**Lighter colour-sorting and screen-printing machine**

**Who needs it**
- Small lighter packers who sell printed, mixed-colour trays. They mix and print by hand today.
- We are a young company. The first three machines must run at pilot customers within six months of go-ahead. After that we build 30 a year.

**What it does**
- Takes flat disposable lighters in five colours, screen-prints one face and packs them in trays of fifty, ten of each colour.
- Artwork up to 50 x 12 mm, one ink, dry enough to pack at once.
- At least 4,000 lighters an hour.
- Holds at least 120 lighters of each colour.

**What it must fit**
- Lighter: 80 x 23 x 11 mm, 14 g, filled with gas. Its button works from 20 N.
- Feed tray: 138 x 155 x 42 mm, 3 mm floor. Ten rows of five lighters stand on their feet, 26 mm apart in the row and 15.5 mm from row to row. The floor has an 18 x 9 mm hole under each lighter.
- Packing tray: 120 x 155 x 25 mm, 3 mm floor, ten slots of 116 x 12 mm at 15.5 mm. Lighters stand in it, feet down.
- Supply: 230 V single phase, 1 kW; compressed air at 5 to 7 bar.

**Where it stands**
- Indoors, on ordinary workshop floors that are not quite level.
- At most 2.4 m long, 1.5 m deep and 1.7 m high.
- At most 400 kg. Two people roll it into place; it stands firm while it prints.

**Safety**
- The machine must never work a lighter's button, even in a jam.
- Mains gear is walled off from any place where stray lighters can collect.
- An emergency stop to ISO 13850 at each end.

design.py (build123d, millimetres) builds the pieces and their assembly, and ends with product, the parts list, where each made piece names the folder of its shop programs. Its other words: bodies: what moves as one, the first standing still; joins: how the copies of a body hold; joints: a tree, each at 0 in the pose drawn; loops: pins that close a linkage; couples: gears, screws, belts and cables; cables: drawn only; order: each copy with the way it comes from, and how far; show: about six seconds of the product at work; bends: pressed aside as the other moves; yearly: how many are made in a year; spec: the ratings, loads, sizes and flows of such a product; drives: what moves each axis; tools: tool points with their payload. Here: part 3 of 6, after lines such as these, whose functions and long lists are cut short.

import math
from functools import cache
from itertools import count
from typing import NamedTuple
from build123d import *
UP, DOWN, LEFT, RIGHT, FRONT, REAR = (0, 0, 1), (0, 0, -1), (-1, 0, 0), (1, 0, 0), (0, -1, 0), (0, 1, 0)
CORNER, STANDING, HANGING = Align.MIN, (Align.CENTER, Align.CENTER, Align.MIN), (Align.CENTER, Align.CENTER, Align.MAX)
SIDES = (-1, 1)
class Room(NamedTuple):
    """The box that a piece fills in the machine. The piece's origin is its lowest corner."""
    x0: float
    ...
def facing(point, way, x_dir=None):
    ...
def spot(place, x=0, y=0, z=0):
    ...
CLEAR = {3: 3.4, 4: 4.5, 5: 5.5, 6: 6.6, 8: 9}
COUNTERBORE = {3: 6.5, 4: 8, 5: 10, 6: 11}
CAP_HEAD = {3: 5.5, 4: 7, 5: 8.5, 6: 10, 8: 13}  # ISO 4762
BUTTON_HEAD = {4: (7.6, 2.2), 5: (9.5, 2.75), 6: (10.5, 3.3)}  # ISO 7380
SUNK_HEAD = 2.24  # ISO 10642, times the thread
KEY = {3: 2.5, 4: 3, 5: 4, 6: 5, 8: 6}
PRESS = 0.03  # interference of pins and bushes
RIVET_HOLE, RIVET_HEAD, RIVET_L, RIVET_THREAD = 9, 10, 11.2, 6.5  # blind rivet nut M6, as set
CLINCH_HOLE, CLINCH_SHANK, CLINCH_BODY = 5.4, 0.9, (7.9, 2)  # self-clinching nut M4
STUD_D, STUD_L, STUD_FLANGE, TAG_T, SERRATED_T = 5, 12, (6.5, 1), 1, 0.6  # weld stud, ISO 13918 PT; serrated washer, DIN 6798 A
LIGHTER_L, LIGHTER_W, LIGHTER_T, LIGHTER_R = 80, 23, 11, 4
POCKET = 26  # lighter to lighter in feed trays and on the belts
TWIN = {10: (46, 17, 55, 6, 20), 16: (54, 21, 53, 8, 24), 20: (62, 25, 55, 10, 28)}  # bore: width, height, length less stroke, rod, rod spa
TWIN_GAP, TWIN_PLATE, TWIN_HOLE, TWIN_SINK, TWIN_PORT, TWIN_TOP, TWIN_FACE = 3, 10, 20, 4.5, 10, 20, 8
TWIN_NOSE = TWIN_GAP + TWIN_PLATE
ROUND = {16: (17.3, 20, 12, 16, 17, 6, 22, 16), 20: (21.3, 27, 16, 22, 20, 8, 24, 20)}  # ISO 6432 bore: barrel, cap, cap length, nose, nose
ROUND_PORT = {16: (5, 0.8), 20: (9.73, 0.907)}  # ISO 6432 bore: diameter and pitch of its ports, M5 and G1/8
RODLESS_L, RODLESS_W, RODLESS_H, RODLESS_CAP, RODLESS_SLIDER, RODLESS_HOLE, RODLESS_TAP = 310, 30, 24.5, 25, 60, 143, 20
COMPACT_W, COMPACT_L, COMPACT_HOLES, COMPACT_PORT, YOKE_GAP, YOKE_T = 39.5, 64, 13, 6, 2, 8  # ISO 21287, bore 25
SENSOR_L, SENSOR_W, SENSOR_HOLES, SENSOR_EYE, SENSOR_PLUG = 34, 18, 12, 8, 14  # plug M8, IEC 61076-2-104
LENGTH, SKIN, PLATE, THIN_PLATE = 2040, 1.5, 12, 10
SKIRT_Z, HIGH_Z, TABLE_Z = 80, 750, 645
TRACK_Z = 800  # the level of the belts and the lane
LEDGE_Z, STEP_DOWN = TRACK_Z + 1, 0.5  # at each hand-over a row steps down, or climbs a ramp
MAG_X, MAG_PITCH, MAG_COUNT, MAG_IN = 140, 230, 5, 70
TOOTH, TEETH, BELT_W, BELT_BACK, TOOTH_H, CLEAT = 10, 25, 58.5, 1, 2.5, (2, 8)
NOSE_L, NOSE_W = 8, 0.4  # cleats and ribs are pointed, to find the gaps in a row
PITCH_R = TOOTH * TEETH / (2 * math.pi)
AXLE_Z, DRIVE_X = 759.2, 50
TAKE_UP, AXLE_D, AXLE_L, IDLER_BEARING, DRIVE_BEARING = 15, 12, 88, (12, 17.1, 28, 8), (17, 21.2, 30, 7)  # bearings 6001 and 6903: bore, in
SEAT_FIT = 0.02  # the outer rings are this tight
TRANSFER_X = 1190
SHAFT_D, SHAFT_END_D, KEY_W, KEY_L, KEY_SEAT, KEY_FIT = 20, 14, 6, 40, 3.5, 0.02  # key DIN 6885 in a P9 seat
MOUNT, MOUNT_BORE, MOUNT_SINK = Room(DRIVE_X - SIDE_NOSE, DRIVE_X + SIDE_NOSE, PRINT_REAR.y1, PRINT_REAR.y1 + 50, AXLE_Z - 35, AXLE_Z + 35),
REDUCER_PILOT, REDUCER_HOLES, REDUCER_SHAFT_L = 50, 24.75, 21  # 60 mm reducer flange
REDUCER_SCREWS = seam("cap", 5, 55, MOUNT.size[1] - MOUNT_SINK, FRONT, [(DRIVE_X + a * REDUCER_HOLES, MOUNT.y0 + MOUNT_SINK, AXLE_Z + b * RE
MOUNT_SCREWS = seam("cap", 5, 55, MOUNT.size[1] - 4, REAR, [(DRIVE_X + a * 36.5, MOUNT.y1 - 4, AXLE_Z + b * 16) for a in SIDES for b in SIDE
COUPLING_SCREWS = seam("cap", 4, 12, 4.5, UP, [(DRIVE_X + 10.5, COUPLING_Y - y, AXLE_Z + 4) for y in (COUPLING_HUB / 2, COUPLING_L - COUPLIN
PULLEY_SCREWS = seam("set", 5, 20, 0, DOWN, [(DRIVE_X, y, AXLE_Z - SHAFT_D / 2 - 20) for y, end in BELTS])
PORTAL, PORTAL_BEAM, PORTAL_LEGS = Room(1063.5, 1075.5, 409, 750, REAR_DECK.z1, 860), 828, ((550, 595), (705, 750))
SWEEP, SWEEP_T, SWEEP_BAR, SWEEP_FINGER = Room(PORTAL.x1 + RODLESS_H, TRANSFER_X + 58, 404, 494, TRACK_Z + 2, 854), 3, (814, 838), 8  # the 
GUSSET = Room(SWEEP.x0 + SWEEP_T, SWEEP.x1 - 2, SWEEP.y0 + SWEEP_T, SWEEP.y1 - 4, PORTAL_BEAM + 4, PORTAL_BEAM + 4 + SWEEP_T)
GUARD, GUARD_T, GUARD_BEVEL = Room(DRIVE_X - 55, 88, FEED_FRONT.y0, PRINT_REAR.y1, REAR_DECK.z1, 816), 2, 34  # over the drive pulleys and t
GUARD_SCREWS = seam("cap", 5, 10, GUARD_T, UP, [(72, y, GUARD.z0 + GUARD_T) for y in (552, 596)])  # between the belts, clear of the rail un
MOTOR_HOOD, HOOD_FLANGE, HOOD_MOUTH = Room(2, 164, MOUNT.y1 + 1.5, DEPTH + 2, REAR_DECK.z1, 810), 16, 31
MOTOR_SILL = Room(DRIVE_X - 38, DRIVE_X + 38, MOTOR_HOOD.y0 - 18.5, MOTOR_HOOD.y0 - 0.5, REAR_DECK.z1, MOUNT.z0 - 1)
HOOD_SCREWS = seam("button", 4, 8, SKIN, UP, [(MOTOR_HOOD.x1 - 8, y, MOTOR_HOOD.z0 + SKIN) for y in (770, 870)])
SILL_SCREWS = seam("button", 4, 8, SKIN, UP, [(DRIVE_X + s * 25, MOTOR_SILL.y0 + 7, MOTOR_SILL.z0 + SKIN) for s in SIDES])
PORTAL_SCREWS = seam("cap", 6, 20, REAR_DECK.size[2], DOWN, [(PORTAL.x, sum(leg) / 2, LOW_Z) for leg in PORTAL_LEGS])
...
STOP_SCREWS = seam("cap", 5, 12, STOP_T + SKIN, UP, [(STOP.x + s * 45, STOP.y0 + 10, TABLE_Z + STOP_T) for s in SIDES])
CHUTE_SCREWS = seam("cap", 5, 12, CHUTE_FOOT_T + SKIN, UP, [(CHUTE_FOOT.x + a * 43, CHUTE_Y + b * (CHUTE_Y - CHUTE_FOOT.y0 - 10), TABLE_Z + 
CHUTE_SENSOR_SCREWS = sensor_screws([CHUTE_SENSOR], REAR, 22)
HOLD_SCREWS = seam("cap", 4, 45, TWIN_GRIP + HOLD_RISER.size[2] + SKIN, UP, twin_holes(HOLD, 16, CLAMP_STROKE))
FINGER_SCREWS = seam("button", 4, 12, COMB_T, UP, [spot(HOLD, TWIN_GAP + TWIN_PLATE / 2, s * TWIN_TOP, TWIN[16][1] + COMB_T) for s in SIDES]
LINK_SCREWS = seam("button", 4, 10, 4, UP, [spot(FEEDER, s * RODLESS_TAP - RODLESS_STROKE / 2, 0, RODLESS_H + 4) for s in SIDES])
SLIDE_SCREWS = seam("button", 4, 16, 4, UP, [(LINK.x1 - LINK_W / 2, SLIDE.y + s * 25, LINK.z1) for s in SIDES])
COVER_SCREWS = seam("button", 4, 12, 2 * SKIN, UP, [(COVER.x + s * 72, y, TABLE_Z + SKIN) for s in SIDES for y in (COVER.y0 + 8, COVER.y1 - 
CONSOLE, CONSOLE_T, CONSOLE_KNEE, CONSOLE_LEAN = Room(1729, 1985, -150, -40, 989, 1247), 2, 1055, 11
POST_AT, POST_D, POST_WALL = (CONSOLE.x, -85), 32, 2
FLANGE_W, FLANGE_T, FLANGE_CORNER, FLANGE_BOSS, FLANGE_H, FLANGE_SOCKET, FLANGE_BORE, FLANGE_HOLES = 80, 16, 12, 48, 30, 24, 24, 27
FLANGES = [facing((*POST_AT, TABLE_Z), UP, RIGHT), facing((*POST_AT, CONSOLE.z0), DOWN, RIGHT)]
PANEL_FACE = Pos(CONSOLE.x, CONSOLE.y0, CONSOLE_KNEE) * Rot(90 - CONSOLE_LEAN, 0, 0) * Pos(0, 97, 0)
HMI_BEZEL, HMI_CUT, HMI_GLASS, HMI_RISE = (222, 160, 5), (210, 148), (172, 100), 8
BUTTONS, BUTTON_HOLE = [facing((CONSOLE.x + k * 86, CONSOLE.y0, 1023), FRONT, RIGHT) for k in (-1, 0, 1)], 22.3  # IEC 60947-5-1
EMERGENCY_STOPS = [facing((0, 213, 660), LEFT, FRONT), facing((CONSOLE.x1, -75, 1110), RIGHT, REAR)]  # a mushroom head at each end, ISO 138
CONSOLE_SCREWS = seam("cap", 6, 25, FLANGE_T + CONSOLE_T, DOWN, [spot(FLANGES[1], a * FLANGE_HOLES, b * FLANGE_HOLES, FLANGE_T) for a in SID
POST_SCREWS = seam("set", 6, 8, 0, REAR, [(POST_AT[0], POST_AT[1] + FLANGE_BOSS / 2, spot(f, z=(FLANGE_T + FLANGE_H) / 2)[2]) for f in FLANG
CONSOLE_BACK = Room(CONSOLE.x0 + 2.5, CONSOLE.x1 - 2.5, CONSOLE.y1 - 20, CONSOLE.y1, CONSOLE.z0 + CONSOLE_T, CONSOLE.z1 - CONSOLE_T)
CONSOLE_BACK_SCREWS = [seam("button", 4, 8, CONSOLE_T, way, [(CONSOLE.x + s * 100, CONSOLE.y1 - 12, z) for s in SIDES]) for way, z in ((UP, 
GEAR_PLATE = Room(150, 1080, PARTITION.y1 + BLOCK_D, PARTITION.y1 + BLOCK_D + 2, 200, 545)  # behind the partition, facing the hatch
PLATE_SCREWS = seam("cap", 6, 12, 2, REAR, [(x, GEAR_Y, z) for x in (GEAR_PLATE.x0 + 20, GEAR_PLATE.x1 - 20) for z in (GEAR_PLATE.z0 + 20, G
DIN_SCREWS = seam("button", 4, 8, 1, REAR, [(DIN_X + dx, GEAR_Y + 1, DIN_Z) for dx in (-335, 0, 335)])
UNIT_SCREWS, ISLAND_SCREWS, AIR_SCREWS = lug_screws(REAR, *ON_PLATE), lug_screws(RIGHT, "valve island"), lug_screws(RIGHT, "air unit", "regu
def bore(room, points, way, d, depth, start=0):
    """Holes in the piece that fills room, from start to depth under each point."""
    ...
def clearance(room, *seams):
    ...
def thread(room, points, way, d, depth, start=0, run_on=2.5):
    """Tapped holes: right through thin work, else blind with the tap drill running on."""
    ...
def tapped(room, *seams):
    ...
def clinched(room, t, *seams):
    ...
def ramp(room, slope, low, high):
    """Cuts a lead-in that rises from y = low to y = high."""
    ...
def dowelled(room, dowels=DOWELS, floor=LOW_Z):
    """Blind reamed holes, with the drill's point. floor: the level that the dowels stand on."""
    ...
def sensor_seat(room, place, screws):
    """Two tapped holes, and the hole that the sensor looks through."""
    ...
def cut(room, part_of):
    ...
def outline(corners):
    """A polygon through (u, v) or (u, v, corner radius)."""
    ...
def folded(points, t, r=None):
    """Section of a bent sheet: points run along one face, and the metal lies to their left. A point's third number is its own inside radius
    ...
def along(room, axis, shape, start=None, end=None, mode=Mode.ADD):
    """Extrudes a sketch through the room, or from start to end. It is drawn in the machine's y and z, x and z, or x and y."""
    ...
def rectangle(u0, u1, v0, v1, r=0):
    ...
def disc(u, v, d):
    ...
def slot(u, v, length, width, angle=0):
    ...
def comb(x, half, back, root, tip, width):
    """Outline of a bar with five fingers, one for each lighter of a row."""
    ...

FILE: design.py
def make_motor_mount():
    r = MOUNT
    with BuildPart() as mount:
        along(r, "Y", rectangle(r.x0, r.x1, r.z0, r.z1, 5))
        bore(r, [(r.x, r.y1, r.z)], REAR, MOUNT_BORE, r.size[1])
        bore(r, [(r.x, r.y1, r.z)], REAR, REDUCER_PILOT + 0.05, 4)
        bore(r, [(x, y, r.z1) for x, y, z in COUPLING_SCREWS.points], UP, 9, r.size[2] / 2)  # the key reaches the coupling's screws here
        clearance(r, MOUNT_SCREWS, REDUCER_SCREWS)
    return mount.part


def make_portal():
    r = PORTAL
    (a0, a1), (b0, b1) = PORTAL_LEGS
    with BuildPart() as portal:
        along(r, "X", outline([(r.y0, PORTAL_BEAM), (a0, PORTAL_BEAM, 8), (a0, r.z0), (a1, r.z0), (a1, PORTAL_BEAM, 8), (b0, PORTAL_BEAM, 8), (b0, r.z0), (b1, r.z0), (b1, r.z1, 8), (r.y0, r.z1)]))
        tapped(r, PORTAL_SCREWS, TRANSFER_SCREWS)
    return portal.part


def make_transfer_comb():
    r, tab, knee = SWEEP, GUSSET.z0, SWEEP.x0 + 15
    fingers = comb(TRANSFER_X, r.x1 - TRANSFER_X, SWEEP_BAR[1], SWEEP_BAR[0], r.z0, SWEEP_FINGER)
    with BuildPart() as sweep:
        along(r, "Z", folded([(r.x0, r.y1), (r.x0, r.y0), (knee, r.y0)], SWEEP_T), tab)
        along(r, "Y", outline([*fingers[:2], (knee + 26, SWEEP_BAR[1]), (knee, r.z1), (knee, tab), *fingers[3:]]), end=r.y0 + SWEEP_T)
        clearance(r, SWEEP_SCREWS)
    return sweep.part


def make_comb_gusset():
    """Lets the comb bear the cylinder's whole force on its last finger."""
    r, nip = GUSSET, 6
    with BuildPart() as gusset:
        along(r, "Z", outline([(r.x0 + nip, r.y0), (r.x1, r.y0), (r.x1, r.y0 + nip), (r.x0 + nip, r.y1), (r.x0, r.y1), (r.x0, r.y0 + nip)]))
    return gusset.part


def make_drive_guard():
    r = GUARD
    with BuildPart() as guard:
        along(r, "Y", folded([(r.x1, r.z1), (r.x0 + GUARD_BEVEL, r.z1), (r.x0, r.z1 - GUARD_BEVEL), (r.x0, r.z0), (r.x1, r.z0)], GUARD_T))
        clearance(r, GUARD_SCREWS)
        bore(r, [(x, y, r.z1) for x, y, z in GUARD_SCREWS.points], UP, 10, GUARD_T)  # for the key
    return guard.part


def make_motor_hood():
    """Folded, with welded ends; open below, where the motor's leads come up."""
    r, left, right, top = MOTOR_HOOD, MOTOR_HOOD.x0 + SKIN, MOTOR_HOOD.x1 - HOOD_FLANGE - SKIN, MOTOR_HOOD.z1 - SKIN
    wall = outline([(r.x0, r.z0), (r.x0, r.z1, 2 * SKIN), (right + SKIN, r.z1, 2 * SKIN), (right + SKIN, r.z0)])
    with BuildPart() as hood:
        along(r, "Y", folded([(left, r.z0), (left, top), (right, top), (right, r.z0), (r.x1, r.z0)], SKIN))
        along(r, "Y", wall, end=r.y0 + SKIN)
        along(r, "Y", wall, r.y1 - SKIN)
        cut(r, Room(DRIVE_X - HOOD_MOUTH, DRIVE_X + HOOD_MOUTH, r.y0, r.y0 + SKIN, r.z0, AXLE_Z + HOOD_MOUTH))
        clearance(r, HOOD_SCREWS)
    return hood.part


def make_motor_sill():
    r = MOTOR_SILL
    with BuildPart() as sill:
        along(r, "X", folded([(r.y0, r.z0), (r.y1, r.z0), (r.y1, r.z1)], SKIN))
        clearance(r, SILL_SCREWS)
    return sill.part


# ================================================================ Lane
def make_lane_bed(ramped=True):
    """The rails close the row up; the left one is the datum for printing. The ears close the floor under the lamp."""
    r, half, mouth, start = BED, LANE_W / 2, LANE_MOUTH / 2, BED_RAMP.y0 - 1
    wide, ear, (lead, lead_l) = r.size[0] / 2, LAMP.size[0] / 2 - 0.5, BAR_LEAD
    side = ((wide, r.y0), (wide, LAMP.y0, 10), (ear, LAMP.y0), (ear, LAMP.y1), (wide, LAMP.y1, 10), (wide, r.y1))
    with BuildPart() as bed:
        along(r, "Z", outline([(r.x + s * w, *rest) for s in SIDES for w, *rest in side[::s]]))
        cut(r, Room(r.x - ear, r.x, LAMP.y - 5, LAMP.y + 5, spot(LANE_SENSOR)[2] - SENSOR_EYE / 2, r.z1))  # the sensor looks through here
        along(r, "Z", outline([(r.x - half, r.y0), (r.x + half, r.y0), (r.x + half, r.y1 - LANE_TAPER), (r.x + mouth, start), (r.x - mouth, start), (r.x - half, r.y1 - LANE_TAPER)]), TRACK_Z, mode=Mode.SUBTRACT)
        cut(r, r._replace(y0=start, z0=TRACK_Z))
        if ramped:
            ramp(r, BED_RAMP, BED_RAMP.y1, BED_RAMP.y0)
        along(r, "Z", outline([(r.x + half, JAW.y0 - 1 - lead_l), (r.x + half + lead, JAW.y0 - 1), (r.x1, JAW.y0 - 1), (r.x1, JAW.y1 + 1), (r.x + half, JAW.y1 + 1)]), TRACK_Z, mode=Mode.SUBTRACT)
        clearance(r, BED_SCREWS)
        tapped(r, HOLD_DOWN_SCREWS)
    return bed.part


@cache
def make_trestle():
    r, (w, h) = TRESTLES[0], TRESTLE_GATE
    with BuildPart() as trestle:
        along(r, "Y", outline([(r.x0, r.z0), (r.x - w / 2, r.z0), (r.x - w / 2, r.z0 + h, 8), (r.x + w / 2, r.z0 + h, 8), (r.x + w / 2, r.z0), (r.x1, r.z0), (r.x1, r.z1), (r.x0, r.z1)]))
        tapped(r, TRESTLE_SCREWS, BED_SCREWS)
        dowelled(r)
    return trestle.part


def make_hold_down():
    r, half, front = HOLD_DOWN, BRAKE.size[0] / 2 + 7, BRAKE.y0 - 2
    with BuildPart() as cover:
        Box(*r.size, align=CORNER)
        cut(r, r._replace(x0=r.x - LANE_W / 2, x1=r.x + LANE_W / 2, z1=POCKET_BASE.z1))
        along(r, "Z", outline([(r.x - half, front, 6), (r.x + half, front, 6), (r.x + half, r.y1), (r.x - half, r.y1)]), end=BRAKE.z1, mode=Mode.SUBTRACT)
        clearance(r, HOLD_DOWN_SCREWS)
        bore(r, BRAKE_SCREWS.points, DOWN, BRAKE_SCREWS.d, r.size[2])
    return cover.part


def make_lane_brake():
    """Five trailing fingers, as they lie on the rows; free, they are bent further."""
    r, knee = BRAKE, BRAKE.y1 - BRAKE_ROOT
    with BuildPart() as leaf:
        along(r, "X", folded([(r.y1, r.z1), (knee, r.z1), (r.y0, r.z0 + BRAKE_T)], BRAKE_T, 4 * BRAKE_T))
        for k in range(-2, 2):
            along(r, "Z", slot(r.x + (k + 0.5) * LIGHTER_W, r.y0, 2 * (knee - 3 - r.y0), LIGHTER_W - BRAKE_FINGER, 90), r.z0 - 1, mode=Mode.SUBTRACT)
        clearance(r, BRAKE_SCREWS)
    return leaf.part


def make_row_stand():
    with BuildPart() as stand:
        Box(*ROW_STAND.size, align=CORNER)
        tapped(ROW_STAND, ROW_STAND_SCREWS, ROW_PUSHER_SCREWS)
        dowelled(ROW_STAND)
    return stand.part


def make_row_comb():
    r = ROW_COMB
    with BuildPart() as pusher:
        along(r, "Y", outline(comb(r.x, r.size[0] / 2, r.z1, ROW_STAND.z1, r.z0, ROW_FINGER)))
        clearance(r, ROW_COMB_SCREWS)
    return pusher.part


def make_clamp_stand():
    with BuildPart() as stand:
        Box(*CLAMP_STAND.size, align=CORNER)
        tapped(CLAMP_STAND, CLAMP_STAND_SCREWS, CLAMP_SCREWS)
        dowelled(CLAMP_STAND)
    return stand.part


def make_clamp_jaw():
    with BuildPart() as jaw:
        along(JAW, "Z", rectangle(*JAW[:4], 3))
        cut(JAW, JAW._replace(x0=CLAMP_STAND.x0 - 2, z1=JAW.z0 + JAW_RELIEF))
        clearance(JAW, JAW_SCREWS)
    return jaw.part


@cache
def make_lamp_post():
    r = LAMP_POSTS[0]
    with BuildPart() as upright:
        Box(*r.size, align=CORNER)
        clearance(r, LAMP_SCREWS[0])
        tapped(r, LAMP_POST_SCREWS, *SHIELD_SCREWS)
        dowelled(r)
        sensor_seat(r, LANE_SENSOR, LANE_SENSOR_SCREWS)
    return upright.part


@cache
def make_lamp_shield():
    r = SHIELDS[0]
    with BuildPart() as shield:
        along(r, "Y", rectangle(r.x0, r.x1, r.z0, r.z1, 2))
        clearance(r, SHIELD_SCREWS[0])
    return shield.part


# ================================================================ Print head
def make_upright():
    with BuildPart() as upright:
        Box(*UPRIGHT.size, align=CORNER)
        clearance(UPRIGHT, BUSH_SCREWS)
        tapped(UPRIGHT, UPRIGHT_SCREWS)
        dowelled(UPRIGHT)
    return upright.part


def make_lift_post():
    """The lift cylinder's rod screws into its top: the depth sets the screen gap."""
    with BuildPart() as anvil:
        Box(*LIFT_POST.size, align=CORNER)
        tapped(LIFT_POST, LIFT_POST_SCREWS)
        thread(LIFT_POST, [(LIFT_X, LIFT_Y, LIFT_POST.z1)], UP, 8, 19)
    return anvil.part


def make_top_bar():
    r = TOP_BAR
    with BuildPart() as bar:
        Box(*r.size, align=CORNER)
        bore(r, [(x, LIFT_Y, r.z1) for x in COLUMN_X], UP, COLUMN_D + 0.02, r.size[2])
        bore(r, [(LIFT_X, LIFT_Y, r.z1)], UP, ROUND[20][3], r.size[2])  # M22 x 1.5
        bore(r, COLUMN_SCREWS.points, FRONT, COLUMN_SCREWS.d, r.size[1] / 2)
        tapped(r, BEAM_SCREWS)
    return bar.part


def make_beam():
    r, half = BEAM, BEAM_TAB_W / 2
    legs = [c for x in BEAM_LEGS for c in ((x - half, BEAM_LOW, 8), (x - half, r.z0), (x + half, r.z0), (x + half, BEAM_LOW, 8))]
    tabs = [c for x in BEAM_TABS[::-1] for c in ((x + half, BEAM_TOP, 8), (x + half, r.z1), (x - half, r.z1), (x - half, BEAM_TOP, 8))]
    with BuildPart() as beam:
        along(r, "Y", outline([(r.x0, BEAM_LOW), *legs, (r.x1, BEAM_LOW), (r.x1, BEAM_TOP), *tabs[:-1], (BEAM_TABS[0] - half, BEAM_STEP, 8), (r.x0, BEAM_STEP)]))
        clearance(r, BEAM_SCREWS, SCREEN_BAR_SCREWS, NOSE_PLATE_SCREWS)
        bore(r, [(x - 40, y, z) for x, y, z in NOSE_PLATE_SCREWS.points], REAR, CLEAR[NOSE_PLATE_SCREWS.d], PLATE)  # a spare place for the nose plate
        tapped(r, RAIL_SCREWS)
    return beam.part


def make_screen_bar():
    with BuildPart() as bar:
        Box(*SCREEN_BAR.size, align=CORNER)
        for x, y, z in KNOBS.points:
            along(SCREEN_BAR, "Z", slot(x, y, *KNOB_SLOT), mode=Mode.SUBTRACT)
        tapped(SCREEN_BAR, SCREEN_BAR_SCREWS)
    return bar.part


def make_screen_frame():
    r, w = SCREEN, SCREEN_BAR_W
    with BuildPart() as frame:
        along(r, "Z", rectangle(*r[:4], 3))
        along(r, "Z", rectangle(r.x0 + w, r.x1 - w, r.y0 + w, r.y1 - w, 6), mode=Mode.SUBTRACT)
        tapped(r, KNOBS)
    return frame.part


def make_carriage():
    r = CARRIAGE
    with BuildPart() as carriage:
        Box(*r.size, align=CORNER)
        clearance(r, CARRIAGE_SCREWS)
        tapped(r, HEAD_PLATE_SCREWS)
        thread(r, [(r.x1, r.y, RAIL_Z)], RIGHT, 8, 17)
    return carriage.part


def make_head_plate():
    with BuildPart() as plate:
        Box(*HEAD_PLATE.size, align=CORNER)
        clearance(HEAD_PLATE, HEAD_PLATE_SCREWS, BLADE_SCREWS)
    return plate.part


def make_nose_plate():
    with BuildPart() as plate:
        Box(*NOSE_PLATE.size, align=CORNER)
        bore(NOSE_PLATE, [spot(STROKE)], RIGHT, ROUND[20][3] + 0.2, NOSE_PLATE.size[0])
        tapped(NOSE_PLATE, NOSE_PLATE_SCREWS)
    return plate.part


def make_squeegee_holder():
    r = HOLDER
    with BuildPart() as holder:
        Box(*r.size, align=CORNER)
        cut(r, r._replace(x1=r.x - HOLDER_RIB / 2, z1=r.z1 - HOLDER_FLANGE))
        cut(r, r._replace(x0=r.x + HOLDER_RIB / 2, z1=r.z1 - HOLDER_FLANGE))
        cut(r, RUBBER)
        clearance(r, HOLDER_SCREWS, RUBBER_SCREWS)
        bore(r, RUBBER_SCREWS.points, LEFT, RUBBER_SCREWS.d, HOLDER_RIB, RUBBER_SCREWS.grip)
    return holder.part


def make_flood_bracket():
    r = FLOOD_BRACKET
    with BuildPart() as bracket:
        along(r, "Y", folded([(r.x1, r.z1), (r.x0, r.z1), (r.x0, r.z0)], BRACKET_T))
        clearance(r, BRACKET_SCREWS)
        bore(r, FLOOD_SCREWS.points, LEFT, FLOOD_SCREWS.d, FLOOD_T + BRACKET_T)
    return bracket.part


def make_flood_blade():
    r = FLOOD
    with BuildPart() as blade:
        along(r, "X", rectangle(*r[2:], 3))
        for x, y, z in FLOOD_SCREWS.points:
            along(r, "X", slot(y, z, FLOOD_SLOT, CLEAR[FLOOD_SCREWS.d], 90), mode=Mode.SUBTRACT)
    return blade.part


# ================================================================ Gantry
def gantry_side(r, k):
    low, high = GANTRY_EAR
    with BuildPart() as side:
        along(r, "X", outline([(r.y0, r.z0), (GANTRY_POST_Y, r.z0), (GANTRY_POST_Y, low, 10), (r.y1, low, 5), (r.y1, high, 15), (GANTRY_POST_Y, high, 10), (GANTRY_POST_Y, r.z1), (r.y0, r.z1)]))
        along(r, "X", disc(TIP_Y, TRACK_Z, TIP_BUSH[1]), mode=Mode.SUBTRACT)
        clearance(r, CROSS_SCREWS[k], DROP_SCREWS[k], FOOT_TIE_SCREWS)
        tapped(r, GANTRY_SCREWS, GANTRY_TOP_SCREWS)
        thread(r, [(r.x, r.y0, SPARE_HOLE_Z)], FRONT, 5, 10)
        dowelled(r)
    return side.part


def make_gantry_left():
    return gantry_side(GANTRY_LEFT, 0)


def make_gantry_right():
    return gantry_side(GANTRY_RIGHT, 1)


def make_gantry_top():
    r, front, nose = GANTRY_TOP, GANTRY_LEFT.y0, GANTRY_LEFT.x
    with BuildPart() as top:
        along(r, "Z", outline([(r.x0, front), (nose, front, 6), (nose, r.y0, 3), (GANTRY_NOSE, r.y0, 3), (GANTRY_NOSE, front, 8), (r.x1, front), (r.x1, r.y1), (r.x0, r.y1)]))
        clearance(r, GANTRY_TOP_SCREWS, LUG_SCREWS)
    return top.part


def make_cross_plate():
    with BuildPart() as plate:
        Box(*CROSS_PLATE.size, align=CORNER)
        tapped(CROSS_PLATE, *CROSS_SCREWS)
        bore(CROSS_PLATE, [(LANE_X + s * 24, CROSS_PLATE.y0, SPARE_HOLE_Z) for s in SIDES], FRONT, CLEAR[4], PLATE)
    return plate.part

def make_gantry_foot():
    with BuildPart() as foot:
        Box(*GANTRY_FOOT.size, align=CORNER)
        clearance(GANTRY_FOOT, GANTRY_FOOT_SCREWS)
        tapped(GANTRY_FOOT, FOOT_TIE_SCREWS)
    return foot.part


def make_cylinder_lug():
    r = LUG
    with BuildPart() as lug:
        along(r, "X", outline([(r.y0, r.z0, 8), (r.y1, r.z0, 8), (r.y1, r.z1), (r.y0, r.z1)]))
        thread(r, [(r.x0, *TIP_PIVOT[1:])], LEFT, 5, r.size[0])
        tapped(r, LUG_SCREWS)
    return lug.part


LEVEL_LID_SCREWS = LID_SCREWS._replace(way=UP, points=[spot(TIPPED.inverse(), *p) for p in LID_SCREWS.points])


def make_pocket_base():
    r, half, (flare, flare_l), (ear, ear_w) = POCKET_BASE, LANE_W / 2, POCKET_FLARE, TRUNNION_EAR
    wide, front, rear = r.size[0] / 2, TIP_Y - ear_w / 2, TIP_Y + ear_w / 2
    side = ((wide, r.y0), (wide, front, 5), (wide + ear, front), (wide + ear, rear), (wide, rear, 5), (wide, r.y1))
    with BuildPart() as base:
        along(r, "Z", outline([(r.x + s * w, *rest) for s in SIDES for w, *rest in side[::s]]))
        along(r, "Z", outline([(r.x + s * w, y) for s in SIDES for w, y in ((half, r.y0), (half, r.y1 - flare_l), (half + flare, r.y1))[::s]]), TRACK_Z - STEP_DOWN, mode=Mode.SUBTRACT)
        tapped(r, LEVEL_LID_SCREWS)
        for s in SIDES:
            thread(r, [(r.x + s * (wide + ear), TIP_Y, TRACK_Z)], (s, 0, 0), TRUNNION[2], TRUNNION[3] + 3)
    return base.part


def make_pocket_lid():
    """Its ear is the crank that the cylinder pulls on."""
    r, rear = POCKET_LID, POCKET_BASE.y1
    with BuildPart() as lid:
        along(r, "Z", outline([(r.x0, r.y0), (r.x1, r.y0), (r.x1, rear), (r.x0 + CRANK_W, rear, 6), (r.x0 + CRANK_W, r.y1), (r.x0, r.y1)]))
        clearance(r, LEVEL_LID_SCREWS)
        bore(r, [CRANK_PIN], LEFT, 5, CRANK_W)
    return lid.part


def make_drop_guide():
    """A funnel that is open to the front, where the shell's lip closes it. The index pad passes through the gate in its rear wall."""
    r, (gate, gate_z), throat = DROP_GUIDE, DROP_GATE, DROP_GUIDE.z1 - FUNNEL_L
    wide = r.size[0] / 2
    side = ((gate / 2, gate_z, 5), (gate / 2, r.z0), (DROP_LEG, r.z0), (DROP_LEG, throat, 8), (wide, throat), (wide, r.z1))
    funnel = ((TRAY_SLOT[0] / 2, r.z0), (TRAY_SLOT[0] / 2, throat), (FUNNEL_MOUTH / 2, r.z1))
    with BuildPart() as guide:
        along(r, "Y", outline([(r.x + s * w, *rest) for s in SIDES for w, *rest in side[::s]]))
        along(r, "Y", outline([(r.x + s * w, z) for s in SIDES for w, z in funnel[::s]]), end=r.y0 + TRAY_SLOT[1], mode=Mode.SUBTRACT)
        tapped(r, SHELL_SCREWS, *DROP_SCREWS)
    return guide.part


def make_pocket_shell():
    """Its lip is the front of the drop slot."""
    r, arc, wall = SHELL, math.radians(SHELL_ARC), SHELL.y0 + SHELL_T
    knee = TRACK_Z - SHELL_R * math.tan(arc / 2)
    with BuildPart() as shell:
        along(r, "X", folded([(r.y1, r.z0), (r.y1, knee - (r.y1 - wall) / math.tan(arc)), (wall, knee, SHELL_R), (wall, r.z1)], SHELL_T))
        fillet(shell.edges().filter_by(Axis.Y).group_by(Axis.Z)[-1], 4)
        clearance(r, SHELL_SCREWS._replace(sink=0))
    return shell.part


def make_drop_bar():
    with BuildPart() as bar:
        Box(*DROP_BAR.size, align=CORNER)
        clearance(DROP_BAR, SHELL_SCREWS)
    return bar.part


# ================================================================ Tray handling
def make_left_bar():
    with BuildPart() as bar:
        Box(*LEFT_BAR.size, align=CORNER)
        clearance(LEFT_BAR, FENCE_SCREWS, BAR_SCREWS)
    return bar.part


def make_right_bar():
    r, (lead, lead_l) = RIGHT_BAR, BAR_LEAD
    with BuildPart() as bar:
        along(r, "Z", outline([(r.x0, r.y0), (r.x1, r.y0), (r.x1, r.y1), (r.x0 + lead, r.y1), (r.x0, r.y1 - lead_l)]))
        clearance(r, FENCE_SCREWS, BAR_SCREWS)
    return bar.part


@cache
def make_tray_fence():
    r = TRAY_FENCE
    with BuildPart() as fence:
        along(r, "Y", folded([(r.x0, r.z1), (r.x0, r.z0), (r.x1, r.z0)], SKIN))
        fillet(fence.edges().filter_by(Axis.X).group_by(Axis.Z)[-1], 8)
        clearance(r, FENCE_SCREWS)
    return fence.part


def make_index_pad():
    with BuildPart() as pad:
        Box(*INDEX_PAD.size, align=CORNER)
        clearance(INDEX_PAD, INDEX_PAD_SCREWS)
    return pad.part


def make_eject_pad():
    with BuildPart() as pad:
        Box(*EJECT_PAD.size, align=CORNER)
        clearance(EJECT_PAD, EJECT_PAD_SCREWS)
    return pad.part


def make_tray_stop():
    r = STOP
    with BuildPart() as stop:
        along(r, "X", folded([(r.y0, r.z0), (r.y1, r.z0), (r.y1, r.z1)], STOP_T))
        fillet(stop.edges().filter_by(Axis.Y).group_by(Axis.Z)[-1], 5)
        for x, y, z in STOP_SCREWS.points:
            along(r, "Z", slot(x, y, STOP_SLOT, CLEAR[STOP_SCREWS.d], 90), end=z, mode=Mode.SUBTRACT)
    return stop.part


def chute_channel(side, end):
    """Origin on the chute's centre line, at the channel's lower end."""
    x, y = CHUTE_W / 2 + SKIN, CHUTE_D / 2 + SKIN
    with BuildPart() as channel:
        extrude(folded([(side * (x - CHUTE_FLANGE), -side * y), (side * x, -side * y), (side * x, side * y), (side * (x - CHUTE_FLANGE), side * y)], SKIN), end - CHUTE_START, dir=UP)
        if side > 0:
            brick(0, 40, -y, 0, 0, 13, Mode.SUBTRACT)  # for the hold pad
    return channel.part


def make_left_channel():
    return chute_channel(-1, CHUTE_ENDS[0])


def make_right_channel():
    return chute_channel(1, CHUTE_ENDS[1])


def make_chute_band():
    x, y = CHUTE_W / 2 + 2 * SKIN, CHUTE_D / 2 + 2 * SKIN
    with BuildPart() as band:
        extrude(folded([(x - 10, y), (-x, y), (-x, -y), (x - 10, -y)], SKIN, 2 * SKIN), BAND_W, dir=UP)
    return band.part


def chute_foot(side):
    """An angle whose upright follows the chute's edges, and rounds off the slot between the channels."""
    r, half, lean = CHUTE_FOOT, CHUTE_W / 2 + SKIN, math.radians(CHUTE_LEAN)
    toe, wall = [CHUTE_Y + side * (CHUTE_Y - y) for y in (r.y0, r.y1)]
    r, (y0, y1) = r._replace(y0=min(toe, wall), y1=max(toe, wall)), sorted((wall, wall + side * CHUTE_FOOT_T))
    (ax, _, az), (bx, _, bz), (cx, _, cz) = [spot(CHUTE, x, 0, FOOT_TOP_AT) for x in (-half, half, 0)]
    knees = [z - (top - x) / math.tan(lean) for top, z, x in ((ax, az, r.x0), (bx, bz, r.x1))]
    with BuildPart() as foot:
        along(r, "X", folded([(toe, r.z0), (wall, r.z0), (wall, r.z0 + 10)][::-side], CHUTE_FOOT_T, 4))
        along(r, "Y", outline([(r.x0, r.z0 + 10), (r.x1, r.z0 + 10), (r.x1, knees[1]), (bx, bz), (ax, az), (r.x0, knees[0])]), y0, y1)
        along(r, "Y", disc(cx, cz, 2 * (half - CHUTE_FLANGE)), y0, y1, Mode.SUBTRACT)
        clearance(r, CHUTE_SCREWS)
        if side > 0:
            sensor_seat(r, CHUTE_SENSOR, CHUTE_SENSOR_SCREWS)
        else:
            along(r, "Y", rectangle(HOLD_PAD.x0 - 1, HOLD_PAD.x1 + 1, HOLD_PAD.z0 - 1, HOLD_PAD.z1 + 1, 1), y0, y1, Mode.SUBTRACT)
            for hole in FOOT_HOLES:
                along(r, "Y", disc(*hole), y0, y1, Mode.SUBTRACT)
    return foot.part


def make_front_foot():
    return chute_foot(-1)


def make_rear_foot():
    return chute_foot(1)


def make_hold_riser():
    with BuildPart() as riser:
        Box(*HOLD_RISER.size, align=CORNER)
        clearance(HOLD_RISER, HOLD_SCREWS)
    return riser.part


def make_hold_finger():
    r, bar = HOLD_FINGER, spot(HOLD, TWIN_NOSE)[1]
    with BuildPart() as finger:
        along(r, "Z", outline([(r.x0, r.y0, 2), (r.x1, r.y0, 2), (r.x1, r.y1), (HOLD_PAD.x0, r.y1), (HOLD_PAD.x0, bar), (r.x0, bar, 2)]))
        clearance(r, FINGER_SCREWS)
    return finger.part


def make_tray_slide():
    """Long enough to catch the stack, should it slip while the slide is out."""
    with BuildPart() as slide:
        Box(*SLIDE.size, align=CORNER)
        cut(SLIDE, SLIDE._replace(x1=LINK.x1 - LINK_W, z0=SLIDE_NOSE_Z))
        tapped(SLIDE, SLIDE_SCREWS)
    return slide.part


def make_slide_link():
    r, w = LINK, LINK_W
    with BuildPart() as link:
        along(r, "Z", outline([(r.x1 - w, r.y0, 4), (r.x1, r.y0, 4), (r.x1, r.y1, 4), (r.x0, r.y1, 4), (r.x0, r.y1 - w, 4), (r.x1 - w, r.y1 - w, 10)]))
        clearance(r, LINK_SCREWS, SLIDE_SCREWS)
    return link.part


def make_feeder_cover():
    r, a, b = COVER, COVER.y0 + COVER_FLANGE + SKIN, COVER.y1 - COVER_FLANGE - SKIN
    with BuildPart() as cover:
        along(r, "X", folded([(r.y0, r.z0), (a, r.z0), (a, r.z1 - SKIN), (b, r.z1 - SKIN), (b, r.z0), (r.y1, r.z0)], SKIN))
        clearance(r, COVER_SCREWS)
    return cover.part


# ================================================================ Console
CONSOLE_BROW = CONSOLE.y0 + (CONSOLE.z1 - CONSOLE_KNEE) * math.tan(math.radians(CONSOLE_LEAN))
CONSOLE_LINE = [(CONSOLE.y1, CONSOLE.z1), (CONSOLE_BROW, CONSOLE.z1), (CONSOLE.y0, CONSOLE_KNEE), (CONSOLE.y0, CONSOLE.z0), (CONSOLE.y1, CONSOLE.z0)]


def make_console_shell():
    r = CONSOLE
    with BuildPart() as shell:
        along(r, "X", folded(CONSOLE_LINE, CONSOLE_T), r.x0 + CONSOLE_T, r.x1 - CONSOLE_T)
        with Locations(r.at.inverse() * PANEL_FACE):
            Box(*HMI_CUT, 4 * CONSOLE_T, mode=Mode.SUBTRACT)
        bore(r, [spot(b) for b in BUTTONS], FRONT, BUTTON_HOLE, CONSOLE_T)
        bore(r, [spot(FLANGES[1])], DOWN, FLANGE_BORE + 4, CONSOLE_T)  # the flange keeps the cables off this edge
        clearance(r, CONSOLE_SCREWS, *CONSOLE_BACK_SCREWS)
    return shell.part


def console_side(*stops):
    """stops: the emergency stops that it carries."""
    with BuildPart() as side:
        along(CONSOLE, "X", outline([CONSOLE_LINE[0], *[(*c, 2 * CONSOLE_T) for c in CONSOLE_LINE[1:-1]], CONSOLE_LINE[-1]]), end=CONSOLE.x0 + CONSOLE_T)
        for stop in stops:
            along(CONSOLE, "X", disc(*spot(stop)[1:], BUTTON_HOLE), end=CONSOLE.x0 + CONSOLE_T, mode=Mode.SUBTRACT)
    return side.part


def make_left_console_side():
    return console_side()


def make_right_console_side():
    return console_side(EMERGENCY_STOPS[1])


def make_console_back():
    r = CONSOLE_BACK
    with BuildPart() as back:
        along(r, "X", folded([(r.y0, r.z0), (r.y1, r.z0), (r.y1, r.z1), (r.y0, r.z1)], CONSOLE_T))
        along(r, "Z", rectangle(r.x - FLANGE_W / 2, r.x + FLANGE_W / 2, r.y0, r.y0 + 10), end=r.z0 + CONSOLE_T, mode=Mode.SUBTRACT)  # clears the post's nuts
        clinched(r, CONSOLE_T, *CONSOLE_BACK_SCREWS)
    return back.part


@cache
def make_post_flange():
    with BuildPart() as flange:
        Box(FLANGE_W, FLANGE_W, FLANGE_T, align=STANDING)
        chamfer(flange.edges().filter_by(Axis.Z), FLANGE_CORNER)
        Cylinder(FLANGE_BOSS / 2, FLANGE_H, align=STANDING)
        with Locations((0, 0, FLANGE_H)):
            CounterBoreHole(FLANGE_BORE / 2, POST_D / 2 + 0.05, FLANGE_SOCKET)
        with GridLocations(2 * FLANGE_HOLES, 2 * FLANGE_HOLES, 2, 2):
            Hole(CLEAR[6] / 2)
        with Locations(facing((0, 0, (FLANGE_T + FLANGE_H) / 2), REAR)):
            Cylinder(POST_SCREWS.d / 2, FLANGE_BOSS, align=STANDING, mode=Mode.SUBTRACT)
    return flange.part


def make_console_post():
    with BuildPart() as tube:
        Cylinder(POST_D / 2, CONSOLE.z0 - TABLE_Z - 2 * (FLANGE_H - FLANGE_SOCKET), align=STANDING)
        Hole(POST_D / 2 - POST_WALL)
    return tube.part


# ================================================================ Mounting plate
def make_gear_plate():
    with BuildPart() as plate:
        along(GEAR_PLATE, "Y", rectangle(*GEAR_PLATE[:2], *GEAR_PLATE[4:], 5))
        clearance(GEAR_PLATE, PLATE_SCREWS)
        clinched(GEAR_PLATE, GEAR_PLATE.size[1], DIN_SCREWS, UNIT_SCREWS)
    return plate.part


# ================================================================ Bought: fasteners
def pin(d, z0, z1, mode=Mode.ADD, x=0, y=0):
    with Locations((x, y, z0)):
        Cylinder(d / 2, z1 - z0, align=STANDING, mode=mode)


def brick(x0, x1, y0, y1, z0, z1, mode=Mode.ADD):
    with Locations((x0, y0, z0)):
        Box(x1 - x0, y1 - y0, z1 - z0, align=CORNER, mode=mode)


def hexagon(across, z0, z1, mode=Mode.ADD):
    with BuildSketch(Plane.XY.offset(z0)) as flats:
        RegularPolygon(across / 2, 6, major_radius=False)
    extrude(flats.sketch, z1 - z0, mode=mode)


def sideways(point, way, d, depth, mode=Mode.SUBTRACT):
    with Locations(facing(point, way)):
        Cylinder(d / 2, depth, align=HANGING, mode=mode)


@cache
def make_screw(head, d, length):
    with BuildPart() as screw:
        pin(d, -length, 0)
        if head == "cap":
            pin(CAP_HEAD[d], 0, d)
            hexagon(KEY[d], 0.45 * d, d, Mode.SUBTRACT)
        elif head == "button":
            across, high = BUTTON_HEAD[d]
            Cone(across / 2, across / 3.4, high, align=STANDING)
            hexagon(KEY[d - 1], 0.4 * high, high, Mode.SUBTRACT)
        elif head == "knob":
            pin(12, 0, 10)
            pin(25, 10, 22)
            with Locations((0, 0, 10)), PolarLocations(14, 6):
                Cylinder(4, 12, align=STANDING, mode=Mode.SUBTRACT)
        else:
            if head == "sunk":
                Cone(d / 2, SUNK_HEAD * d / 2, (SUNK_HEAD - 1) * d / 2, align=HANGING)
            hexagon(KEY[d - 1] if head == "sunk" else d / 2, -0.45 * d, 0, Mode.SUBTRACT)
    return screw.part


@cache
def make_nut(d, across, high):
    with BuildPart() as nut:
        hexagon(across, 0, high)
        Hole(d / 2)
    return nut.part


@cache
def make_ring(inside, outside, high):
    """Washers, shims, sleeves, bearing rings."""
    with BuildPart() as ring:
        pin(outside, 0, high)
        Hole(inside / 2)
    return ring.part


@cache
def make_rod(d, length):
    with BuildPart() as rod:
        pin(d, 0, length)
        chamfer(rod.edges().filter_by(GeomType.CIRCLE), d / 20)
    return rod.part


@cache
def make_diamond_pin():
    """Origin at the top of its shank, which is pressed in level with the plate. The head is relieved along x."""
    slope = math.tan(math.radians(DIAMOND_FLANK))
    across = math.sqrt(DIAMOND_D**2 - DIAMOND_LAND**2) / 2 + DIAMOND_LAND / 2 / slope
    with BuildPart() as locator:
        pin(DIAMOND_D, 0, DIAMOND_HEAD)
        chamfer(locator.edges().sort_by(Axis.Z)[-1], DIAMOND_LEAD)
        extrude(outline([(across * slope, 0), (0, across), (-across * slope, 0), (0, -across)]), DIAMOND_HEAD, mode=Mode.INTERSECT)
        pin(DOWEL_D, -DIAMOND_SHANK, 0)
        chamfer(locator.edges().sort_by(Axis.Z)[0], DIAMOND_LEAD)
    return locator.part


@cache
def make_shoulder_screw(d, length, thread_d, thread_l):
    with BuildPart() as screw:
        pin(thread_d, -thread_l, 0)
        pin(d - 0.04, 0, length)
        pin(1.6 * d, length, length + 0.7 * d)
        hexagon(d / 2, length + 0.3 * d, length + 0.7 * d, Mode.SUBTRACT)
    return screw.part


@cache
def make_rivet_nut():
    with BuildPart() as nut:
        pin(RIVET_HOLE, -RIVET_L, 0)
        Cone(RIVET_HOLE / 2, RIVET_HEAD / 2, (RIVET_HEAD - RIVET_HOLE) / 2, align=HANGING)
        Hole(6 / 2)
        pin(7.2, RIVET_THREAD - RIVET_L, 0, Mode.SUBTRACT)
    return nut.part


@cache
def make_clinch_nut():
    with BuildPart() as nut:
        pin(CLINCH_HOLE, -CLINCH_SHANK, 0)
        pin(CLINCH_BODY[0], 0, CLINCH_BODY[1])
        Hole(4 / 2)
    return nut.part


@cache
def make_weld_stud():
    with BuildPart() as stud:
        pin(STUD_FLANGE[0], 0, STUD_FLANGE[1])
        pin(STUD_D, 0, STUD_L)
    return stud.part


@cache
def make_key():
    with BuildPart() as key:
        with BuildSketch(Plane.YZ):
            SlotOverall(KEY_L, KEY_W, rotation=90)
        extrude(amount=KEY_W)
    return key.part


@cache
def make_flanged_bush():
    inside, outside, length, flange, flange_t = TIP_BUSH
    with BuildPart() as bush:
        pin(outside + PRESS, flange_t - length, 0)
        pin(flange, 0, flange_t)
        Hole(inside / 2 + 0.01)
    return bush.part


@cache
def make_grommet(hole, panel):
    with BuildPart() as grommet:
        pin(hole, -panel, 0)
        pin(hole + 5, 0, 2)
        pin(hole + 1.2, -panel - 1.5, -panel)
        Hole(hole / 2 - 1.5)
    return grommet.part


# ================================================================ Bought: cylinders
@cache
def make_twin_body(size, stroke, hand=1):
    """Twin-rod cylinder: origin under the middle of its front face, rods toward +x, ports toward +y, or with hand -1 toward -y."""
    w, h, base, rod, apart = TWIN[size]
    length = base + stroke
    with BuildPart() as body:
        brick(-length, 0, -w / 2, w / 2, 0, h)
        for s in SIDES:
            brick(-length, 0, s * (w / 2 - 6) - 2, s * (w / 2 - 6) + 2, h - 3, h, Mode.SUBTRACT)  # switch groove
            sideways((0, s * apart / 2, h / 2), RIGHT, rod + 0.1, 21)
            sideways((-20, s * apart / 2, h / 2), RIGHT, size - 3, stroke + 10)
        for x in (-TWIN_PORT - 12, TWIN_PORT - length + 12):
            brick(x - 8, x + 8, w / 2 - 8, w / 2 - 4, h - 3, h)  # reed switch
        with Locations((-TWIN_HOLE, 0, h), (TWIN_HOLE - length, 0, h)):
            CounterBoreHole(CLEAR[4] / 2, COUNTERBORE[4] / 2, TWIN_SINK)
        for x in (-TWIN_PORT, TWIN_PORT - length):
            sideways((x, w / 2, h / 2), REAR, 5, 5)
        for z in (h / 3, 2 * h / 3):
            brick(-length, 0, -w / 2, 1.5 - w / 2, z - 1.5, z + 1.5, Mode.SUBTRACT)  # grooves of the profile
        if hand < 0:
            mirror(about=Plane.XZ, mode=Mode.REPLACE)
    return body.part


def twin_top(size):
    """Half the spacing of the holes in the top of the end plate."""
    return min(TWIN_TOP, TWIN[size][0] / 2 - 7)


@cache
def make_twin_rod(size, stroke):
    w, h, base, rod, apart = TWIN[size]
    with BuildPart() as rods:
        brick(TWIN_GAP, TWIN_NOSE, 0.5 - w / 2, w / 2 - 0.5, 1, h)
        for s in SIDES:
            sideways((TWIN_GAP, s * apart / 2, h / 2), RIGHT, rod, TWIN_GAP + 21 + stroke, Mode.ADD)
            sideways((-20 - stroke, s * apart / 2, h / 2), RIGHT, size - 3.1, 10, Mode.ADD)  # piston
            sideways((TWIN_NOSE, s * TWIN_FACE, h / 2), RIGHT, 4, 8)
            pin(4, h - 8, h, Mode.SUBTRACT, TWIN_GAP + TWIN_PLATE / 2, s * twin_top(size))
    return rods.part


@cache
def make_round_body(size, length, tail=False):
    """Round cylinder: origin at the shoulder behind its nose, rod toward +z, ports toward +x."""
    barrel, cap, cap_l, nose, nose_l, rod, reach, rod_thread = ROUND[size]
    with BuildPart() as body:
        pin(barrel, -length, 0)
        pin(cap, -cap_l, 0)
        pin(cap, -length, cap_l - length)
        pin(nose, 0, nose_l)
        if not tail:
            brick(-TIP_EYE, TIP_EYE, -6, 6, -length - TIP_EYE, -length)
            sideways((0, 6, -length - TIP_EYE), REAR, 2 * TIP_EYE, 12, Mode.ADD)
            sideways((0, 6, -length - TIP_EYE), REAR, 6, 12)
        for z in (-cap_l - 24, cap_l + 24 - length):
            pin(barrel + 1, z - 3, z + 3)  # band and reed switch
            brick(0, barrel / 2 + 6, -3, 3, z - 6, z + 6)
        pin(size, cap_l - length, -cap_l, Mode.SUBTRACT)
        pin(rod + 0.1, -length if tail else -cap_l, nose_l, Mode.SUBTRACT)
        for z in (-cap_l / 2, cap_l / 2 - length):
            sideways((cap / 2, 0, z), RIGHT, ROUND_PORT[size][0], 5)
    return body.part


@cache
def make_round_rod(size, length, stroke, tail=0):
    barrel, cap, cap_l, nose, nose_l, rod, reach, rod_thread = ROUND[size]
    with BuildPart() as piston:
        pin(size - 0.2, cap_l - length, -cap_l - stroke)
        pin(rod, -length - tail if tail else -cap_l - stroke, reach + rod_thread)
        if tail:
            pin(18, -length - tail, -length - stroke)  # stop collar
    return piston.part


@cache
def make_rodless_body():
    half, w = RODLESS_L / 2, RODLESS_W / 2
    with BuildPart() as body:
        brick(-half, half, -w, w, 0, 18)
        brick(RODLESS_CAP - half, half - RODLESS_CAP, -4, 4, 10, 18, Mode.SUBTRACT)
        brick(RODLESS_CAP - half, half - RODLESS_CAP, -7, 7, 3, 12, Mode.SUBTRACT)
        for s in SIDES:
            x = s * (half - RODLESS_CAP / 2)
            brick(s * 100 - 8, s * 100 + 8, w, w + 3, 13, 17)  # reed switch
            brick(x - RODLESS_CAP / 2, x + RODLESS_CAP / 2, -w, w, 0, RODLESS_H - 1)
            with Locations((s * RODLESS_HOLE, 0, RODLESS_H - 1)):
                CounterBoreHole(CLEAR[4] / 2, COUNTERBORE[4] / 2, TWIN_SINK)
            sideways((s * RODLESS_HOLE, w, 9), REAR, 5, 5)
    return body.part


@cache
def make_rodless_slider():
    half, w = RODLESS_SLIDER / 2, RODLESS_W / 2
    with BuildPart() as slider:
        brick(-half, half, -w, w, 18.1, RODLESS_H)
        brick(-half, half, -3.95, 3.95, 10, 19)
        brick(-half, half, -6.95, 6.95, 3.05, 11.95)
        for s in SIDES:
            pin(4, RODLESS_H - 8, RODLESS_H, Mode.SUBTRACT, s * RODLESS_TAP)
    return slider.part


@cache
def make_compact_body():
    """Guided compact cylinder: rear face on z = 0, rod toward +z, ports toward -y."""
    with BuildPart() as body:
        with BuildSketch():
            RectangleRounded(COMPACT_W, COMPACT_W, 4)
        extrude(amount=COMPACT_L)
        pin(22, 12, 22 + BLADE_STROKE, Mode.SUBTRACT)
        pin(10.1, 20, COMPACT_L, Mode.SUBTRACT)
        for s in SIDES:
            brick(s * 19 - 2, s * 19 + 2, -2.5, 2.5, 12, COMPACT_L - 12, Mode.SUBTRACT)  # switch groove
            pin(5, 0, 10, Mode.SUBTRACT, s * COMPACT_HOLES, s * COMPACT_HOLES)
            pin(5.1, 15, COMPACT_L, Mode.SUBTRACT, s * COMPACT_HOLES, -s * COMPACT_HOLES)
        for z in (COMPACT_PORT, COMPACT_L - COMPACT_PORT):
            sideways((0, -COMPACT_W / 2, z), FRONT, 5, 5)
    return body.part


@cache
def make_compact_yoke():
    top = COMPACT_L + YOKE_GAP
    with BuildPart() as yoke:
        brick(-19, 19, -19, 19, top, top + YOKE_T)
        pin(10, 12, top)
        pin(21.9, 12, 22)
        for s in SIDES:
            pin(5, 20, top, Mode.ADD, s * COMPACT_HOLES, -s * COMPACT_HOLES)
        with Locations((0, 0, top)), PolarLocations(COMPACT_HOLES, 4):
            Cylinder(2, YOKE_T, align=STANDING, mode=Mode.SUBTRACT)
    return yoke.part


@cache
def make_flow_control(size, hose=4, thread_l=4):
    thread, body, body_top, needle, top, outlet = size
    with BuildPart() as valve:
        pin(thread, -thread_l, 0)
        pin(body, 0, body_top)
        pin(needle, body_top, top)
        sideways(outlet, RIGHT, hose + 4, outlet[0], Mode.ADD)
        sideways(outlet, RIGHT, hose, outlet[0] + 1)
        pin(hose / 2, -thread_l, outlet[2], Mode.SUBTRACT)
    return valve.part


def make_rod_eye():
    with BuildPart() as eye:
        sideways((4.5, 0, 0), RIGHT, 20, 9, Mode.ADD)
        pin(8.6, -ROD_EYE_L, -6)
        sideways((5, 0, 0), RIGHT, 6, 10)
        pin(6, -ROD_EYE_L, 14 - ROD_EYE_L, Mode.SUBTRACT)
    return eye.part


def make_indexer_body():
    """Guided lead-screw actuator; laid out as a twin-rod cylinder."""
    w, length, h = INDEX_BODY.size
    with BuildPart() as body:
        brick(-length, 0, -w / 2, w / 2, 0, h)
        brick(-length - 44, -length, -21, 21, 0.5, h)  # NEMA 17 stepper
        for s in SIDES:
            sideways((0, s * 11, h / 2), RIGHT, 10.1, 21)
            sideways((-20, s * 11, h / 2), RIGHT, 15, INDEX_STROKE + 20)
        for x in (-30, 30 - length):
            pin(5, 0, 9, Mode.SUBTRACT, x)
    return body.part


def make_indexer_rod():
    w, length, h = INDEX_BODY.size
    with BuildPart() as rods:
        brick(TWIN_GAP, TWIN_NOSE, -w / 2, w / 2, 3, h - 3)
        for s in SIDES:
            sideways((TWIN_GAP, s * 11, h / 2), RIGHT, 10, TWIN_GAP + 21 + INDEX_STROKE, Mode.ADD)
            sideways((-20 - INDEX_STROKE, s * 11, h / 2), RIGHT, 14.9, 20, Mode.ADD)
            sideways((TWIN_NOSE, s * TWIN_FACE, h / 2), RIGHT, 4, 8)
    return rods.part


# ================================================================ Bought: guides and drive
@cache
def make_bush_housing():
    """Seat on z = 0, shaft along y."""
    with BuildPart() as housing:
        brick(-BUSH_W / 2, BUSH_W / 2, -BUSH_L / 2, BUSH_L / 2, 0, BUSH_H)
        chamfer(housing.edges().filter_by(Axis.Y).group_by(Axis.Z)[-1], 6)
        sideways((0, BUSH_L / 2, BUSH_AXIS), REAR, COLUMN_D + 0.04, BUSH_L)
        with GridLocations(2 * BUSH_HOLES[0], 2 * BUSH_HOLES[1], 2, 2):
            Cylinder(3, 12, align=STANDING, mode=Mode.SUBTRACT)
    return housing.part


def rail_bar(length, play, mode=Mode.ADD):
    w, waist, h = 7.5 + play, 6.3 + play, 10 + play
    half = [(w, 0), (w, 4.5), (waist, 5.8), (waist, 6.8), (w, 8), (w, h)]
    extrude(Plane.YZ * outline(half + [(-y, z) for y, z in half[::-1]]), length / 2, both=True, mode=mode)


def make_rail():
    with BuildPart() as bar:
        rail_bar(RAIL_L, 0)
        with Locations((0, 0, 10)), GridLocations(RAIL_PITCH, 0, len(RAIL_SCREWS.points), 1):
            CounterBoreHole(3.5 / 2, 3, 10 - RAIL_GRIP)
    return bar.part


@cache
def make_runner():
    with BuildPart() as runner:
        brick(-13.4, 13.4, -16, 16, 4, RAIL_H)
        brick(-RUNNER_L / 2, RUNNER_L / 2, -15.5, 15.5, 4, RAIL_H - 0.6)  # end caps and wipers
        rail_bar(RUNNER_L + 2, 0.05, Mode.SUBTRACT)
        with Locations((0, 0, RAIL_H)), GridLocations(2 * RUNNER_HOLES[0], 2 * RUNNER_HOLES[1], 2, 2):
            Hole(1.5, 4.5)
    return runner.part


def belt_point(centres, s, out):
    """The point s along the pitch line, from the top of the drive pulley, and out beyond it."""
    wrap = math.pi * PITCH_R
    lap, s = divmod(s % (2 * (centres + wrap)), centres + wrap)
    turn = max(s - centres, 0) / PITCH_R
    x, y = min(s, centres) + (PITCH_R + out) * math.sin(turn), (PITCH_R + out) * math.cos(turn)
    return (centres - x, -y) if lap else (x, y)


@cache
def make_cleat():
    """Origin on the pitch line; x runs across the belt."""
    (t, h), half = CLEAT, BELT_W / 2
    side = [(-half, NOSE_W / 2), (NOSE_L - half, t / 2), (half - NOSE_L, t / 2), (half, NOSE_W / 2)]
    with BuildPart() as cleat:
        extrude(outline([(x, -y) for x, y in side] + side[::-1]), BELT_BACK + h, dir=UP)
    return cleat.part


@cache
def make_belt(end):
    """Six cleats hold a row; the groups are one magazine pitch apart."""
    centres = end - DRIVE_X
    length = 2 * centres + TOOTH * TEETH
    cleat = make_cleat()
    tooth = ((-2.65, -BELT_BACK), (-1.75, -BELT_BACK - TOOTH_H), (1.75, -BELT_BACK - TOOTH_H), (2.65, -BELT_BACK))
    cleats = [MAG_X - DRIVE_X + group + POCKET * (k - 2.5) for group in range(0, length, MAG_PITCH) for k in range(6)]
    with BuildPart() as belt:
        with BuildSketch():
            with Locations((centres / 2, 0)):
                SlotCenterToCenter(centres, 2 * (PITCH_R + BELT_BACK))
            Polygon(*[belt_point(centres, s + ds, out) for s in range(0, length, TOOTH) for ds, out in tooth][::-1], align=None, mode=Mode.SUBTRACT)
        extrude(amount=BELT_W / 2, both=True)
        with Locations(*[facing(root, tip - root, UP) for root, tip in ([Vector(belt_point(centres, s, out)) for out in (0, 1)] for s in cleats)]):
            add(cleat)
    return belt.part

@cache
def make_pulley(idler):
    top = PITCH_R - BELT_BACK - 0.1
    with BuildPart() as pulley:
        with BuildSketch():
            Circle(top)
            with PolarLocations(0, TEETH):
                Polygon((top - 3, -2.2), (top + 1, -3.6), (top + 1, 3.6), (top - 3, 2.2), align=None, rotation=90, mode=Mode.SUBTRACT)
        extrude(amount=BELT_W / 2, both=True)
        if idler:
            Hole(12)
            for s in SIDES:
                sideways((0, 0, s * BELT_W / 2), (0, 0, s), IDLER_BEARING[2] - SEAT_FIT, IDLER_BEARING[3])
        else:
            Hole(SHAFT_D / 2 + 0.01)
            brick(-KEY_W / 2, KEY_W / 2, 0, SHAFT_D / 2 + 2.8, -BELT_W / 2, BELT_W / 2, Mode.SUBTRACT)
            sideways((0, 0, 0), REAR, PULLEY_SCREWS.d, PITCH_R)
    return pulley.part


def make_servo():
    """400 W servo on a 60 mm planetary reducer: flange on z = 0, shaft toward +z."""
    with BuildPart() as servo:
        brick(-30, 30, -30, 30, -160, 0)
        chamfer(servo.edges().filter_by(Axis.Z), 3)
        for z0, z1 in ((-45, -14), (-140, -138)):
            brick(-31, 31, -31, 31, z0, z1, Mode.SUBTRACT)
            pin(58, z0, z1)
        pin(REDUCER_PILOT, 0, 3)
        pin(SHAFT_END_D + 6.1, -12, 3, Mode.SUBTRACT)
        with GridLocations(2 * REDUCER_HOLES, 2 * REDUCER_HOLES, 2, 2):
            Cylinder(2.5, 12, align=HANGING, mode=Mode.SUBTRACT)
        for z in (-100, -150):
            brick(30, 42, -9, 9, z - 8, z + 8)  # power and encoder sockets
    return servo.part


def make_servo_output():
    with BuildPart() as shaft:
        pin(SHAFT_END_D + 6, -12, 3)
        pin(SHAFT_END_D, 3, REDUCER_SHAFT_L)
    return shaft.part
